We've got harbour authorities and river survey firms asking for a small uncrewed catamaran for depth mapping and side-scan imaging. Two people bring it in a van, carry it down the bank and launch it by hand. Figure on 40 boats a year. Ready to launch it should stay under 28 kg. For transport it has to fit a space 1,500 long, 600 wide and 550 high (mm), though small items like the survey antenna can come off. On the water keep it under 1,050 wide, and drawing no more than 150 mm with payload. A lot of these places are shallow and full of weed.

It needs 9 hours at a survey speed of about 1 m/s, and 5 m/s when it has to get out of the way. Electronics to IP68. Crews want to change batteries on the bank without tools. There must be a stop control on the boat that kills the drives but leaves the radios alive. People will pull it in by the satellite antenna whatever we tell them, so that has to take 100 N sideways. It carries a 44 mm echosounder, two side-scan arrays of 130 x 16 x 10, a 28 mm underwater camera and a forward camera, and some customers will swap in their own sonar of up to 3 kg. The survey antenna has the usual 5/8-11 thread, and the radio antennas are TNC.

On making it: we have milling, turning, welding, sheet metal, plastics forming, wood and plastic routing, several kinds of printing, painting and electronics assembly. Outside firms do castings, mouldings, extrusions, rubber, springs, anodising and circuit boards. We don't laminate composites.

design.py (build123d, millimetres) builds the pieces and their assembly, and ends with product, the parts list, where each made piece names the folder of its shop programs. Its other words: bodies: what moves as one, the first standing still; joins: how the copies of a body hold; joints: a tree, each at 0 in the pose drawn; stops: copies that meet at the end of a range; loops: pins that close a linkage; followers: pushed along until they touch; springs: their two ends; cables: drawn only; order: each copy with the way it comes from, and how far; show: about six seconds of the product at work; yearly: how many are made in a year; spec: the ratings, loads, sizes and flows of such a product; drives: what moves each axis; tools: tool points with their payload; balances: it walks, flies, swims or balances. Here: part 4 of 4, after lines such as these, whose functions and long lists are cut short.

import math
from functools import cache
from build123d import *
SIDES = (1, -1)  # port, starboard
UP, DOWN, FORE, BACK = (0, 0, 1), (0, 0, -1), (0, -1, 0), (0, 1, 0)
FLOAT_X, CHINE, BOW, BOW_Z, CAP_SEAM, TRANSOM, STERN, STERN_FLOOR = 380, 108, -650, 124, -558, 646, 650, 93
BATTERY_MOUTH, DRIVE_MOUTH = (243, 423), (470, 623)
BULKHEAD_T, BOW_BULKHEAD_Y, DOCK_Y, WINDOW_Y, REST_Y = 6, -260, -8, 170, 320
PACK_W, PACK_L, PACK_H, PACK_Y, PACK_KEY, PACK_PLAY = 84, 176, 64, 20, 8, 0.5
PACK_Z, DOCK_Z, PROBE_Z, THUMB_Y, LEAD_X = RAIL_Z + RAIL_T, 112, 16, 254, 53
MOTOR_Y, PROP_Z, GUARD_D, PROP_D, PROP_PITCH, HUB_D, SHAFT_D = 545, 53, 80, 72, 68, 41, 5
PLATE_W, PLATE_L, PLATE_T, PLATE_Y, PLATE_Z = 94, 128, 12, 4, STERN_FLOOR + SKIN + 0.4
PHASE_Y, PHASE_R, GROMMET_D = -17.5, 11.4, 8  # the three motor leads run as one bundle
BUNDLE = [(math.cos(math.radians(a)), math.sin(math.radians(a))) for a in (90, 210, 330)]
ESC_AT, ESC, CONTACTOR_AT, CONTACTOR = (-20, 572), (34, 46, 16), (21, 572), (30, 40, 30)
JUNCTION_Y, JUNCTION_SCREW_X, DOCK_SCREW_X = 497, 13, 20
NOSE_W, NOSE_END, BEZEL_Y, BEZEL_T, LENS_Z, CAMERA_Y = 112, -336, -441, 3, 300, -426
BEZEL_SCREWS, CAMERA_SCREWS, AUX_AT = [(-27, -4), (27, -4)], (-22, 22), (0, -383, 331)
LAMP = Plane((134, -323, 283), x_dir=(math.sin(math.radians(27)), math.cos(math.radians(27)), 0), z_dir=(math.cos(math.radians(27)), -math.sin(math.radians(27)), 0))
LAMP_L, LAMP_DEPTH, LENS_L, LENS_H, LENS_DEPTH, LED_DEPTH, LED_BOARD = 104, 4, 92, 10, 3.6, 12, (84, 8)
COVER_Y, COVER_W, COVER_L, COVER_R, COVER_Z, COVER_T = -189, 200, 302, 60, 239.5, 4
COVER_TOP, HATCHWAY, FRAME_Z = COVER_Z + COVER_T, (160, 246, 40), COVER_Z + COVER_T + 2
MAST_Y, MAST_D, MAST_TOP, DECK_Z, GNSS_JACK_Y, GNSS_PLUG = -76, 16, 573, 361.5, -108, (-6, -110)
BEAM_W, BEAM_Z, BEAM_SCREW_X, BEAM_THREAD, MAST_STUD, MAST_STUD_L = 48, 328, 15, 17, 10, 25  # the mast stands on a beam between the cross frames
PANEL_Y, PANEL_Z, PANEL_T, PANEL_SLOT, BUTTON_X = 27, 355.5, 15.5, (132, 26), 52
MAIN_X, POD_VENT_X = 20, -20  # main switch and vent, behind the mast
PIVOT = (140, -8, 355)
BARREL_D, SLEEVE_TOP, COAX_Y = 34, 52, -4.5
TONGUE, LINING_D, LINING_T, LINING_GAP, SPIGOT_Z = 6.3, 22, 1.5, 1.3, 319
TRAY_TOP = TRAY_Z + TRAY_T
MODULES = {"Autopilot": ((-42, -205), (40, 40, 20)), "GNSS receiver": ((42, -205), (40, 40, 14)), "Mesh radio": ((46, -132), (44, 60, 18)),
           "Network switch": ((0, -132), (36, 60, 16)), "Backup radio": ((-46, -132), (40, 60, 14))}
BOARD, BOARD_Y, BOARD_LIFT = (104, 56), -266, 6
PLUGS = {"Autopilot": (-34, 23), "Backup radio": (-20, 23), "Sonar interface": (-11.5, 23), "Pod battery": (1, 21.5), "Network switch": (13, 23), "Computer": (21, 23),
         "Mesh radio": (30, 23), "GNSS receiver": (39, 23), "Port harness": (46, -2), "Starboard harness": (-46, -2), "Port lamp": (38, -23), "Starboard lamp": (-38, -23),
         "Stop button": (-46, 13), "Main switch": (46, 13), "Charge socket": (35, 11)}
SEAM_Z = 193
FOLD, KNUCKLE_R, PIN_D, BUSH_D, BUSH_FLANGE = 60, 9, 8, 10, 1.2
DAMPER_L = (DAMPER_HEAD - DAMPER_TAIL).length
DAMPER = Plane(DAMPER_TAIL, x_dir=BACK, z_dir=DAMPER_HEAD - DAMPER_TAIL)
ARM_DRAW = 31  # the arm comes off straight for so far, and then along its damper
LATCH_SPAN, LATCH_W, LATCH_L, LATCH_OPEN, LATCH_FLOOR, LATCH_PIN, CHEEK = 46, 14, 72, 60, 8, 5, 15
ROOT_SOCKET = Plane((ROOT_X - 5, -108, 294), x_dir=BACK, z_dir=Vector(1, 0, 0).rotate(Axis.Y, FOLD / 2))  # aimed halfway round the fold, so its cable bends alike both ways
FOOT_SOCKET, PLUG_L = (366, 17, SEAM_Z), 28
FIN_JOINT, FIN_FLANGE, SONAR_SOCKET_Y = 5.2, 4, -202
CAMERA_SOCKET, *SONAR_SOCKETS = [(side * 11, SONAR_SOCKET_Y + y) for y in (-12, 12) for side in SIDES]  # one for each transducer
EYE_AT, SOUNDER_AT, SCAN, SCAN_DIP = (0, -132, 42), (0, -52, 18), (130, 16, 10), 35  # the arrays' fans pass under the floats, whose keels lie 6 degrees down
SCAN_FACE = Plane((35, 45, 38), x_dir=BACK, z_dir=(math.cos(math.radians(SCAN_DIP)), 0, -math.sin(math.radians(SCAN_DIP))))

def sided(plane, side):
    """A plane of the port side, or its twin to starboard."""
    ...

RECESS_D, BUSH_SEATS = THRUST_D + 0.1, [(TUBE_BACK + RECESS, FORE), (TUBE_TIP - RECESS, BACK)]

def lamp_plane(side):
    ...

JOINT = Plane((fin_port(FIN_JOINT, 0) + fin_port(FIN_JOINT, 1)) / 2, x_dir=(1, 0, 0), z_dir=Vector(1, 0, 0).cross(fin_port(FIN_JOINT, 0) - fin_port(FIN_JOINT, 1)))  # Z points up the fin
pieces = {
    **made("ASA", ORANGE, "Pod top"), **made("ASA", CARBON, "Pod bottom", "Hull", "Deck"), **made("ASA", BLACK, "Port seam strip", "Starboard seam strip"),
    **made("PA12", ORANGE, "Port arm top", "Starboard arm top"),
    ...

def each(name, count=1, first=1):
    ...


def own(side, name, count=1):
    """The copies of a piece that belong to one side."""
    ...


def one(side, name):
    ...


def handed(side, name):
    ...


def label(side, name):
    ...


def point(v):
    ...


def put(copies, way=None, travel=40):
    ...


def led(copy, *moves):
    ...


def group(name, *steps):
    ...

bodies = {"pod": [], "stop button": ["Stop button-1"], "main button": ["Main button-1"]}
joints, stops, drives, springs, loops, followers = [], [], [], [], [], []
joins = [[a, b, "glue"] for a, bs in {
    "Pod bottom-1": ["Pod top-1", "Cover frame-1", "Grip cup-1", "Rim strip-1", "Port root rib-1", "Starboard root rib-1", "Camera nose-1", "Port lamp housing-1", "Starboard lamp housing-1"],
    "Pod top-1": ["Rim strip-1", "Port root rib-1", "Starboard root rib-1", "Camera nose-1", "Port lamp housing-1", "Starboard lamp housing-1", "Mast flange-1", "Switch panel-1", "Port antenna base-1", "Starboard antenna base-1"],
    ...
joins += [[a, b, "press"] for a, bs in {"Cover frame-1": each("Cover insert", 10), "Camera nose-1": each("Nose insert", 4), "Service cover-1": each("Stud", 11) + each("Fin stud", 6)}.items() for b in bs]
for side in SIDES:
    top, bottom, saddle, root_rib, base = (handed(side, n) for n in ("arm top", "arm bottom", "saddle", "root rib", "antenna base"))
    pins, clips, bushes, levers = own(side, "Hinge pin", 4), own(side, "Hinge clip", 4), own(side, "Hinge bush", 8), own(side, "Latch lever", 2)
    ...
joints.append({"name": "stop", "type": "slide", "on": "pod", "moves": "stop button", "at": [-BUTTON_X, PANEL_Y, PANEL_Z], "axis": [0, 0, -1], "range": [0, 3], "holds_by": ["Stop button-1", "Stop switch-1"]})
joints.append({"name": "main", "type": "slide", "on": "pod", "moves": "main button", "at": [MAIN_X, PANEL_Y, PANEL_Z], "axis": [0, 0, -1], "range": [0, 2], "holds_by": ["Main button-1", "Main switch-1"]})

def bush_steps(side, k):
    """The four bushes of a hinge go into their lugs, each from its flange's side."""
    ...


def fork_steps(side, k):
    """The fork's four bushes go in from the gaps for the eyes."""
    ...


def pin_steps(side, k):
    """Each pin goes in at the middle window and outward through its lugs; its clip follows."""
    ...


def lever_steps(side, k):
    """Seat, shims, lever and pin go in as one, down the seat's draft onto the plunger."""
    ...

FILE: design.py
def float_steps(side):
    def its(name, count=1):
        return own(side, name, count)

    def named(name, *steps):
        return group(label(side, name), *steps)

    def built(name, way, travel):
        return put("@" + label(side, name), way, travel)
    return named(
        "float assembly", put(its("Hull")),
        named("skeleton", put(its("Battery rail")), put(its("Rail nut"), DOWN), put(its("Rail rest"), DOWN, 60), put(its("Window bulkhead"), FORE, 190), put(its("Leak probe"), BACK, 10),
              named("dock", put(its("Dock bulkhead")), put(its("Battery shoe"), BACK), put(its("Battery dock"), BACK), put(its("Dock screw", 2), BACK)), built("dock", FORE, 30),
              put(its("Port seam strip"), (1, 0, 0), 60), put(its("Bow bulkhead"), (-1, 0, 0), 60), put(its("Starboard seam strip"), (-1, 0, 0), 60)),
        built("skeleton", UP, 120), put(its("Bow cap") + its("Drive plate"), UP, 120), put(its("Clamp ring"), DOWN), put(its("Clamp screw", 8), DOWN),
        put(its("Motor gland"), UP), put(its("Motor controller") + its("Contactor") + its("Junction block"), UP), put(its("Controller screw", 4) + its("Junction screw", 2), UP),
        put(its("Stern frame"), UP, 60), put(its("Lid insert", 6)[2:], UP),
        named("deck assembly", put(its("Deck")), put(its("Coaming"), DOWN, 80), put(its("Lid insert", 6)[:2], UP),
              named("saddle assembly", put(handed(side, "saddle")), *bush_steps(side, 1), led(its("Keeper pin", 2)[1], (0, -2 * CHEEK - 1, 0), (-side * 4, 0, -40)),
                    put(its("Gland nut", 3)[1], DOWN), put(its("Harness socket", 2)[1], UP)), built("saddle assembly", UP, 60)),
        built("deck assembly", UP, 100),
        named("thruster", put(its("Thruster frame")),
              named("motor", put(its("Stator tube")), put(its("Lead grommet"), FORE), put(its("Shaft bush", 2)[0], FORE), put(its("Shaft bush", 2)[1], BACK), put(its("Motor stator"), BACK),
                    *(put([race, ring], way) for race, ring, (_, way) in zip(its("Thrust race", 2), its("Thrust ring", 2), BUSH_SEATS)),
                    named("rotor assembly", put(its("Motor rotor")), put(its("Propeller shaft"), FORE, 70), put(its("Shaft clip"), UP, 25)), built("rotor assembly", BACK, 70),
                    put(its("Shaft collar"), FORE), put(its("Collar screw"), (1, 0, 0), 20)),
              built("motor", BACK, 70), put(its("Motor screw", 3), FORE), put(its("Nose cone"), FORE), put(its("Cone screw", 2), FORE),
              put(handed(side, "propeller"), BACK, 60), put(its("Propeller screw", 2), BACK),
              put(its("Weed rod"), FORE)),
        put(its("Keel shoe"), DOWN), built("thruster", DOWN, 60), put(its("Pad screw", 4), DOWN), put(its("Rod screw"), (1, 0, 0)),
        put(its("Drive gasket") + its("Battery gasket"), UP, 60),
        named("vented lid", put(its("Drive lid")), put(its("Gland nut", 3)[2], FORE, 25), put(its("Float vent"), BACK)), built("vented lid", UP, 60), put(its("Lid screw", 4), UP),
        led(its("Drive battery")[0], (0, sum(BATTERY_MOUTH) / 2 - PACK_Y - PACK_L / 2, 0), (0, 0, 130)), led(its("Battery stop")[0], (0, 70, 0), (0, 0, 120)), put(its("Thumb screw"), UP, 120),
        put(its("Battery lid"), UP, 60), put(its("Hatch screw", 2), UP), put(its("Harness plug", 2)[1], UP))


def arm_steps(side):
    skin = group(label(side, "arm skin"), put(handed(side, "arm top")), put([own(side, "Keeper pin", 2)[0], one(side, "Fold keeper")], FORE, 31))
    return group(label(side, "arm assembly"), put(handed(side, "arm bottom")), *bush_steps(side, 0), *fork_steps(side, 1), put(own(side, "Damper insert", 2)[1], BACK, 60),
                 skin, put("@" + skin["group"], Vector(side, 0, 1).normalized(), 80))


def rib_steps(side):
    out = sided(ROOT_SOCKET, side).z_dir
    return group(label(side, "rib"), put(handed(side, "root rib")), *fork_steps(side, 0), put(own(side, "Damper insert", 2)[0], BACK, 90),
                 led(own(side, "Gland nut", 3)[0], out * -9, (-side * 30, 0, 0)), put(own(side, "Harness socket", 2)[0], out))

def lamp_steps(side):
    out = lamp_plane(side).z_dir
    return [group(label(side, "lamp"), put(handed(side, "lamp housing")), put(one(side, "Lamp board"), out), put(handed(side, "lens"), out)), put("@" + label(side, "lamp"), DOWN, 40)]


def pivot_steps(side):
    return [put(handed(side, "antenna base"), UP), put(one(side, "Coax seal"), DOWN, 15), *(put(lining, (way, 0, 0), 15) for lining, way in zip(own(side, "Friction washer", 2), SIDES)),
            put(one(side, "Antenna knuckle"), Vector(0, -1, 1).normalized()), put(one(side, "Pivot nut"), (-1, 0, 0), 20), put(one(side, "Pivot screw"), (1, 0, 0)), put(one(side, "Coax jack"), UP)]


def root_steps(side):
    """The damper is hung on the rib, and the arm goes on over it."""
    screws, along = own(side, "Damper screw", 2), -sided(DAMPER, side).z_dir
    damper = group(label(side, "bushed damper"), put([one(side, "Damper barrel"), one(side, "Damper rod")]), put(own(side, "Damper bush", 2), BACK))
    return [put(own(side, "Harness plug", 2)[0], sided(ROOT_SOCKET, side).z_dir), damper, put("@" + damper["group"], along), put(screws[0], BACK, 90),
            arm_steps(side), led("@" + label(side, "arm assembly"), (side * ARM_DRAW, 0, 0), along * DAMPER_L), *pin_steps(side, 0), put(screws[1], BACK, 70), *lever_steps(side, 0)]


def foot_steps(side):
    """The saddle is bonded to the deck in a jig. Two pins and a plug free the float again."""
    return [float_steps(side), put("@" + label(side, "float assembly"), DOWN, 60), *pin_steps(side, 1), *lever_steps(side, 1)]


order = [
    put("Pod bottom-1"), put(["Cover frame-1", "Grip cup-1", "Rim strip-1"], UP), put(each("Cover insert", 10), DOWN),
    group("frame", rib_steps(1), put("@port rib"),
          group("bridge", put("Mast beam-1"), *(step for k, way in enumerate((FORE, BACK)) for step in (put(f"Cross frame-{k + 1}", way), put(each("Beam screw", 2, 2 * k + 1), way)))),
          put("@bridge", (-1, 0, 0), 60), rib_steps(-1), put("@starboard rib", (-1, 0, 0), 60),
          put(each("Sealing washer", 4), DOWN), put(each("Frame screw", 4), DOWN)),
    put("@frame", UP, 80), *root_steps(1), *root_steps(-1),
    group("dome", put("Pod top-1"),
          group("nose", put("Camera nose-1"), put(each("Nose insert", 2), FORE), put(each("Nose insert", 2, 3), BACK), put("Window seat-1", FORE), put("Window seal-1", FORE), put("Camera window-1", FORE),
                put("Lens ring-1", FORE), put("Bezel-1", FORE), put(each("Bezel screw", 2), FORE), put("Bow camera-1", BACK), put(each("Camera screw", 2), BACK), put("Bow socket-1", UP)),
          put("@nose", DOWN, 90), *lamp_steps(1), *lamp_steps(-1),
          put(["Mast flange-1", "Switch panel-1"], UP), put("Gland nut-7", DOWN), put(["Coax jack-3", "Pod vent-1", "Service socket-1"], UP), put(["Stop switch-1", "Stop button-1"], UP, 50),
          put(["Main switch-1", "Main button-1"], UP), put(each("Panel nut", 3), DOWN), put("Socket cap-1", UP), *pivot_steps(1), *pivot_steps(-1)),
    put("@dome", UP, 100), put("Mast socket-1", UP, 60), put("Beam washer-1", DOWN, 100), put("Beam nut-1", DOWN, 100),
    group("electronics", put("Service cover-1"), put(each("Stud", 11), UP), put(each("Fin stud", 6), UP), put([*each("Sonar socket", 3), "Camera socket-1"], DOWN),
          put("Battery pad-1", UP), put(["Pod battery-1", "Computer-1", "Sonar interface-1", "Pod leak probe-1"], UP), put("Battery strap-1", UP, 60),
          put(each("Stud nut", 6), UP), put(each("Tray post", 5), UP), put("Tray-1", UP), put(each("Tray screw", 5), UP),
          put([f"{name}-1" for name in MODULES] + each("Board spacer", 4), UP), put(each("Module screw", 10), UP), put("Power board-1", UP), put(each("Board screw", 4), UP), put("Cover gasket-1", UP, 90)),
    put("@electronics", DOWN, 100), put(each("Cover screw", 10), DOWN),
    group("sonar", put("Sonar body-1"), put("Echosounder-1", DOWN), *(put(one(side, "Side-scan array"), sided(SCAN_FACE, side).z_dir) for side in SIDES),
          put(["Underwater camera-1", "Camera port-1"], FORE, 80), put("Fin-1", JOINT.z_dir), put(each("Fin bush", 6), DOWN), put(each("Sonar screw", 2), (-1, 0, 0))),
    # the four plugs, threaded up through body and fin, are coupled while the fin hangs 120 below its studs
    put([*each("Sonar plug", 3), "Camera plug-1"], DOWN), put("@sonar", DOWN, 60), put(each("Fin nut", 6), DOWN),
    *foot_steps(1), *foot_steps(-1),
    group("mast", put("Mast foot-1"), put("Mast-1", UP), put("Mast nut-1", UP, 210), put("Mast head-1", UP), put(["GNSS antenna-1", "GNSS radome-1"], UP), put("GNSS plug-1", DOWN)),
    put("@mast", UP), put(["Deck plug-1", "Long antenna-1"], UP, 20), put(["Short antenna plug-1", "Short antenna-1"], UP, 20)]


def lead(d, colour, *way):
    """A cable. way: a body's name, then its points (x, y, z), with a heading (x, y, z, u, v, w) where it matters."""
    body, spots = None, []
    for item in way:
        if isinstance(item, str):
            body = item
        else:
            spots.append((body, Vector(item[:3]), Vector(item[3:]) if len(item) > 3 else None))
    through = []
    for k, (body, at, heading) in enumerate(spots):
        heading = heading or (at - spots[k - 1][1]).normalized() + (spots[k + 1][1] - at).normalized()
        through.append([body, point(at), point(heading.normalized())])
    return {"d": d, "finish": f"{colour} rubber", "through": through}


def from_plug(name, way=UP):
    """A cable's end in an upright socket of the power board."""
    x, y = PLUGS[name]
    return x, BOARD_Y + y, TRAY_TOP + BOARD_LIFT + 7, *way


def turned_to(side, *way):
    """A way on the port side, or its twin to starboard."""
    return [w if isinstance(w, str) else tuple(side * c if k % 3 == 0 else c for k, c in enumerate(w)) for w in way]


def alongside(x, z, aft):
    """The way past the drive battery, clear of it when it is drawn out."""
    return [(x, 60, z, *BACK), (x, WINDOW_Y + 3, z, *BACK), (x, aft, z + 6, *BACK)]


def float_leads(side):
    def inside(d, colour, *way):
        return lead(d, colour, label(side, "float"), *((w[0] + side * FLOAT_X, *w[1:]) for w in way))

    def phase(across, along):
        """From the motor controller over to the gland, down the pylon and aft to the stator."""
        wide, close = [(r * across, y + r * along) for r in (2.6, 1.87)]
        level = PROP_Z + PHASE_R + 1.87 * along
        return inside(3.2, "blue", (6 * across - 16, 557 - 3 * along, top + ESC[2], *UP), (4.5 * across - 8, 542, top + 42 - 2.6 * along, 0.5, -1, 0), (*wide, top + 25, *DOWN), (*wide, top - 8, *DOWN),
                      (*close, PROP_Z + PHASE_R + 12.5, *DOWN), (close[0], y + 12.5, level, *BACK), (close[0], MOTOR_Y + 4, level, *BACK))
    y, top = MOTOR_Y + PHASE_Y, PLATE_Z + PLATE_T
    return [
        inside(5, "red", (30, 13, DOCK_Z, 1, 0, 0), *alongside(LEAD_X, DOCK_Z - 2, 490), (27, 552, 122, *BACK)),
        inside(5, "black", (-30, 13, DOCK_Z, -1, 0, 0), *alongside(-LEAD_X, DOCK_Z - 2, 490), (-31, 549, 114, *BACK)),
        inside(5, "red", (12, 592, 126, *BACK), (-8, 613, 122, -1, 0, 0), (-28, 595, 118, *FORE)),
        *(phase(*place) for place in BUNDLE),
        inside(3, "grey", (-9, JUNCTION_Y + 7, 116, *BACK), (-18, 522, 118), (-24, 549, 121, *BACK)),
        inside(3, "grey", (9, JUNCTION_Y + 7, 116, *BACK), (18, 522, 122), (22, 552, 132, *BACK)),
        inside(3, "red", (33, 552, 114, *FORE), (33, 515, 114, *FORE), (20, JUNCTION_Y, 114, -1, 0, 0)),
        inside(2, "grey", (0, JUNCTION_Y - 7, 114, *FORE), (0, 450, 92), (0, 420, 66), (0, 380, 44), (0, REST_Y, 28), (0, 250, 19), (0, WINDOW_Y + BULKHEAD_T + 3, PROBE_Z, *FORE))]


def side_leads(side):
    """The harness is three cables, which meet in sealed plugs at the hinges. The arm's bows forward, some 60 longer than its way: both hinges take under 45 of that.
    Leads from the shell to the tray hang in loops, so that the service cover comes down 200 before they are unplugged."""
    x, y, z = PIVOT
    foot_x, foot_y, _ = FOOT_SOCKET
    inboard, outboard = ((*ROOT_SOCKET.from_local_coords((0, 0, along)), *ROOT_SOCKET.z_dir) for along in (-9, PLUG_L))
    lamp, out = LAMP.from_local_coords((0, 0, -LED_DEPTH)), -LAMP.z_dir
    coil = [(x - 3.6 * math.sin(a), y - 3.6 * math.cos(a), z + 12.5 + 3 * a, -math.cos(a), math.sin(a), 0.8) for a in (k * math.pi / 2 for k in range(1, 4))]
    return [
        lead(5, "black", *turned_to(side, "pod", from_plug("Port harness"), (72, -268, 328, 1, 0, -0.1), (112, -262, 290, 0.3, 0.6, -1), (122, -215, 268, *BACK), (112, -150, 268, -0.3, 1, 0),
                                    (92, -104, 274, -0.3, 1, 0.3), (104, -88, 302, 1, -0.3, 0.5), (138, -106, 308, 1, -0.2, -0.15), inboard)),
        lead(5, "black", *turned_to(side, "pod", outboard,
                                    label(side, "arm"), (240, -122, 279, 1, -0.4, 0), (273.5, -109, 277, 0.8, 1, -0.1), (292, -50, 270, 0.25, 1, -0.1), (322.5, 6, 252, 0.6, 0.6, -0.4), (347, 20, 240, 1, 0.1, -0.3),
                                    label(side, "float"), (foot_x, foot_y, SEAM_Z + PLUG_L, *DOWN))),
        lead(5, "black", *turned_to(side, label(side, "float"), (foot_x, foot_y, SEAM_Z - 9, *DOWN), (foot_x, foot_y, 168, *DOWN), (360, 38, 149, -0.4, 1, -0.1), (332, 80, 138),
                                    (FLOAT_X - LEAD_X, 120, 122, *BACK), *alongside(FLOAT_X - LEAD_X, 122, 455)[1:], (FLOAT_X - 20, JUNCTION_Y, 115, 1, 0, 0))),
        lead(1.4, "black", *turned_to(side, "pod", (62, -102, 302, *BACK), (66, -50, 292), (40, -20, 270), (20, 40, 262), (60, 80, 264), (110, 40, 266), (105, -30, 268), (128, -38, 276), (x, y + COAX_Y - 6, 300, 0.2, 0.5, 1),
                                      (x, y + COAX_Y, SPIGOT_Z, *UP), (x, y + COAX_Y, z - 17, *UP), (x, y - 8, z, *UP),
                                      label(side, "antenna"), (x, y - 4.5, z + 10, -0.35, 0.25, 1), *coil, (x, y, z + SLEEVE_TOP - 14, *UP))),
        lead(2.5, "red", *turned_to(side, "pod", (*lamp, *out), (*(lamp + out * 12), *out), (104, -285, 270), (90, -258, 266, -1, 0, 0), (76, -300, 266), (78, -360, 268), (48, -385, 272), (30, -350, 290), (38, -312, 320, 0, 1, 0.3),
                                    from_plug("Port lamp", DOWN)))]


def panel_lead(x, depth, lane, name):
    """From the switch panel under the cross frames, in a loop aft, and along the tray to the power board."""
    side = math.copysign(1, x)
    end = from_plug(name, DOWN)
    return lead(3, "red", "pod", (x, PANEL_Y, PANEL_Z - depth, *DOWN), (x - side * 6, 58, 285, 0, 1, -0.3), (side * (lane + 4), 62, 280, side, -0.9, 0), (side * lane, 0, 284, *FORE), (side * lane, -110, 300, *FORE),
                (side * lane, -205, 304, *FORE), (end[0] + side * 14, end[1] + 12, 326 + (lane - 80) / 2, -side, -0.8, 0), end)


def sonar_lead(socket, *start):
    """From a transducer up the fin to its own plug, round a loop that lets the fin down by 120."""
    (x, y), up = socket, tuple(JOINT.z_dir)
    across, along = math.copysign(1.7, x), math.copysign(1.7, y - SONAR_SOCKET_Y)
    slot, run = 15 + 2 * along, COVER_Z - PLUG_L - 11 + along
    return lead(3, "black", "pod", *start, (*JOINT.from_local_coords((across, slot, -30)), *up), (*JOINT.from_local_coords((across, slot, 8)), *up), (across, -135 + 2 * along, 150 + along),
                (across, -185, 177 - along, *FORE), (across, -250, 177 - along, *FORE), (across, -262 - along, 189, *UP), (2 * across, -250, run, *BACK),
                (0.7 * x, y - 12, run - 2 * along - 2, *BACK), (x, y, COVER_Z - PLUG_L, *UP))


def tray_lead(colour, name, over, *end):
    """From the power board up in a bow, so that a finger gets at its plug."""
    x, y, *_ = start = from_plug(name)
    return lead(3, colour, "pod", start, (x, y + 13, over, *BACK), *end)


# Rails. Each drive battery, 14.8 V and 60 A peak, feeds its dock, contactor, motor controller and three motor leads.
# The pod battery and, through the 1.5 A fuse in each junction block, both drive batteries feed the power board, each through a diode: the fullest
# carries the pod's 1.1 A, so control outlasts the drives. A 3 A fuse and the main switch follow. Ahead of its diode each battery has a gauge of its own:
# the autopilot turns home on the emptiest of the three, or on the pod battery's thermistor. The charge socket feeds the pod battery 4 A through a
# 6.3 A fuse and a diode, so its pins are dead. The board gives 14.8 V to mesh radio, sonar interface and lamps, 5 V 2 A to computer, autopilot, GNSS receiver, switch
# and backup radio, and 14.8 V through the stop button to both contactor coils, 0.12 A each: the button drops both drives and leaves the radios on.
# Each coil's line leaves the pod through a 0.5 A fuse of its own, which trips at 1 A: a short in an arm costs that side's drive and nothing else.
# The bow camera is fed through the switch, the underwater camera through the computer. Each arm harness carries coil, ground,
# the CAN pair, the leak probe's line and the drive battery's feed to the junction block under the drive lid. No brakes or encoders.
cables = [
    *(c for side in SIDES for c in float_leads(side) + side_leads(side)),
    panel_lead(-BUTTON_X, 40, 84, "Stop button"), panel_lead(BUTTON_X, 30, 88, "Charge socket"), panel_lead(MAIN_X, 34, 82, "Main switch"),
    sonar_lead(CAMERA_SOCKET, (0, EYE_AT[1] + 42, EYE_AT[2] + 5, 0, 1, 1), (2, -86, 58, *UP)),
    sonar_lead(SONAR_SOCKETS[0], (0, SOUNDER_AT[1], SOUNDER_AT[2] + 24, *UP), (-1, SOUNDER_AT[1] - 2, 52, 0, -0.4, 1)),
    *(sonar_lead(socket, (*sided(SCAN_FACE, side).from_local_coords((-20, 0, -SCAN[2])), *-sided(SCAN_FACE, side).z_dir), (3 * side, 4, 64, 0, -1, 0.1)) for side, socket in zip(SIDES, SONAR_SOCKETS[1:])),
    *(lead(3, "black", "pod", (x, y, COVER_Z + 9, *UP), (x - 10, y + 5, z, -1, 0.5, 0), (end, -170, z, *BACK)) for (x, y), end, z in zip(SONAR_SOCKETS, (-34, -27, -30), (261, 266, 259))),
    lead(3, "blue", "pod", (*CAMERA_SOCKET, COVER_Z + 9, *UP), (21, -205, 262, 1, 1, 0), (30, -170, 262, *BACK)),
    lead(3, "red", "pod", (0, -231, 276, *BACK), (0, -217, 290, *UP), (0, -217, 314, *UP), (0, -231, 328, *FORE), from_plug("Pod battery", DOWN)),
    tray_lead("red", "Computer", 319, (11, -214, 298, -0.1, 0.2, -1), (34, -196, 279, 1, 0.4, -0.3), (56, -170, 264, *BACK)),
    tray_lead("red", "Sonar interface", 319, (-10, -215, 296, *DOWN), (-38, -206, 279, -1, 0.5, -0.2), (-58, -170, 255, *BACK)),
    tray_lead("grey", "Autopilot", 327, (-34, -215, TRAY_TOP + 20, *DOWN)),
    tray_lead("grey", "GNSS receiver", 320, (41, -217, TRAY_TOP + 14, *DOWN)),
    tray_lead("red", "Mesh radio", 319, (19, -205, 313), (19, -184, 306), (32, -162, 304, *BACK)),
    tray_lead("red", "Backup radio", 319, (-17, -190, 306), (-32, -162, 301, *BACK)),
    tray_lead("red", "Network switch", 324, (10, -190, 310), (10, -162, 303, *BACK)),
    lead(3, "grey", "pod", (-22, -200, 299, 1, 0, 0), (22, -200, 299, 1, 0, 0)),
    lead(3, "grey", "pod", (-56, -185, 301, *BACK), (-57, -162, 301, *BACK)),
    lead(3, "blue", "pod", (-22, -191, 297, 1, 0, 0), (2, -162, 300, *BACK)),
    lead(3, "blue", "pod", (10, -102, 301, *BACK), (22, -90, 301, 1, 0, 0), (34, -102, 301, *FORE)),
    lead(3, "blue", "pod", (-8, -162, 302, *FORE), (-7, -185, 289, *DOWN), (1, -168, 273, 0.2, 1, -0.35), (2, -152, 266, 0, 1, -0.2), (14, -136, 262, 1, 0, 0)),
    lead(3, "blue", "pod", (-14, -110, 258, 1, 0, 0), (14, -110, 258, 1, 0, 0)),
    lead(4, "blue", "pod", (0, CAMERA_Y + 30, LENS_Z, *BACK), (-24, -362, 306), (-72, -330, 312), (-62, -296, 330), (-14, -262, 338), (-6, -205, 320), (-14, -162, 304, *BACK)),
    lead(2.5, "black", "pod", (52, -205, TRAY_TOP + 14, *UP), (40, -185, 317, -0.5, 1, 0), (28, -150, 318), (30, -90, 320), (28, -30, 312), (0, -8, 308), (-22, -40, 314), (-19, -90, 315),
         (0, GNSS_JACK_Y, BEAM_Z, *UP), (0, GNSS_JACK_Y, DECK_Z - 14, *UP)),
    lead(2.5, "black", "pod", (32, -206, TRAY_TOP + 14, *UP), (30, -225, 334, 0, -1, 0.2), (24, -280, 332), (66, -312, 320), (62, -345, 308), (22, -335, 322), (2, -362, 308, *FORE), (*AUX_AT[:2], AUX_AT[2] - 10, *UP)),
    lead(2, "grey", "pod", (-55, -212, COVER_TOP + 1.5, -1, 0, 0), (-78, -212, 275, *UP), (-78, -212, 295, *UP), (-62, -212, 305, 1, 0, 0)),
    # the GNSS lead winds down the mast; the caps of both sockets hang on tethers
    lead(2.8, "black", "pod", (*GNSS_PLUG, MAST_TOP - 15, *DOWN), (3, -99, 543, 0.6, 1, -0.7), *((11 * math.sin(a), MAST_Y - 11 * math.cos(a), 556 - 15.5 * a, math.cos(a), math.sin(a), -1.4) for a in (k * math.pi / 2 for k in range(1, 7))),
         (-22, -74, 399, -1, -0.6, 0), (-38, -92, 417, 0, -0.3, 1), (-18, -106, 437, 1, -0.3, 0), (0, GNSS_JACK_Y, DECK_Z + 54, *DOWN)),
    lead(1.5, "black", "pod", (BUTTON_X, PANEL_Y, PANEL_Z + 18, *UP), (36, PANEL_Y, 395, -1, 0, 0), (19, PANEL_Y, 376, *DOWN), (BUTTON_X - 10.5, PANEL_Y, PANEL_Z + 1.5, 1, 0, 0)),
    lead(1, "black", "pod", (-4.2, AUX_AT[1], AUX_AT[2] + 8.5, -1, 0, 0), (-14, AUX_AT[1], AUX_AT[2] + 4.8, *DOWN), (-5, AUX_AT[1], AUX_AT[2] + 1, 1, 0, 0))]


def pose(**values):
    return {label(side, name.replace("_", " ")): value for name, value in values.items() for side in SIDES}


product = {
    "name": "Portable catamaran survey boat",
    "yearly": 40,
    "pieces": pieces, "bodies": bodies, "joins": joins, "joints": joints, "stops": stops, "loops": loops, "followers": followers, "drives": drives, "springs": springs, "cables": cables, "order": order,
    "balances": True,
    "tools": [{"on": "Service cover-1", "at": [0, SONAR_SOCKET_Y, COVER_Z], "payload_kg": 3}],
    "show": [{"move": {"main": 2}, "light": True, "seconds": 0.3},
             {"move": pose(propeller=1080), "seconds": 1.5, "steady": True},
             {"move": {"port propeller": 1800, "starboard propeller": 360}, "seconds": 1, "steady": True},
             {"move": {"stop": 3, **pose(antenna_pivot=90, foot_latch=LATCH_OPEN)}, "seconds": 0.8},
             {"move": pose(foot=22), "seconds": 0.6},
             {"move": pose(foot=0, root_latch=LATCH_OPEN), "seconds": 0.6},
             {"move": pose(foot_latch=0, root=FOLD), "seconds": 1},
             {"move": pose(root_latch=0), "seconds": 0.4},
             {"move": pose(root_latch=LATCH_OPEN), "seconds": 0.4},
             {"move": pose(root=0), "seconds": 1},
             {"move": {"stop": 0, "main": 0, **pose(antenna_pivot=0, root_latch=0)}, "seconds": 0.6}],
    "spec": {"size": [920, 1300, None], "grams": 25000, "volts": 14.8, "watts": 85, "ip": 68, "run_hours": 9,
             "loads": [{"on": "GNSS antenna-1", "newtons": 100, "way": [1, 0, 0], "at": [0, MAST_Y, MAST_TOP + 40]}]},  # the boat is pulled in by its mast
}
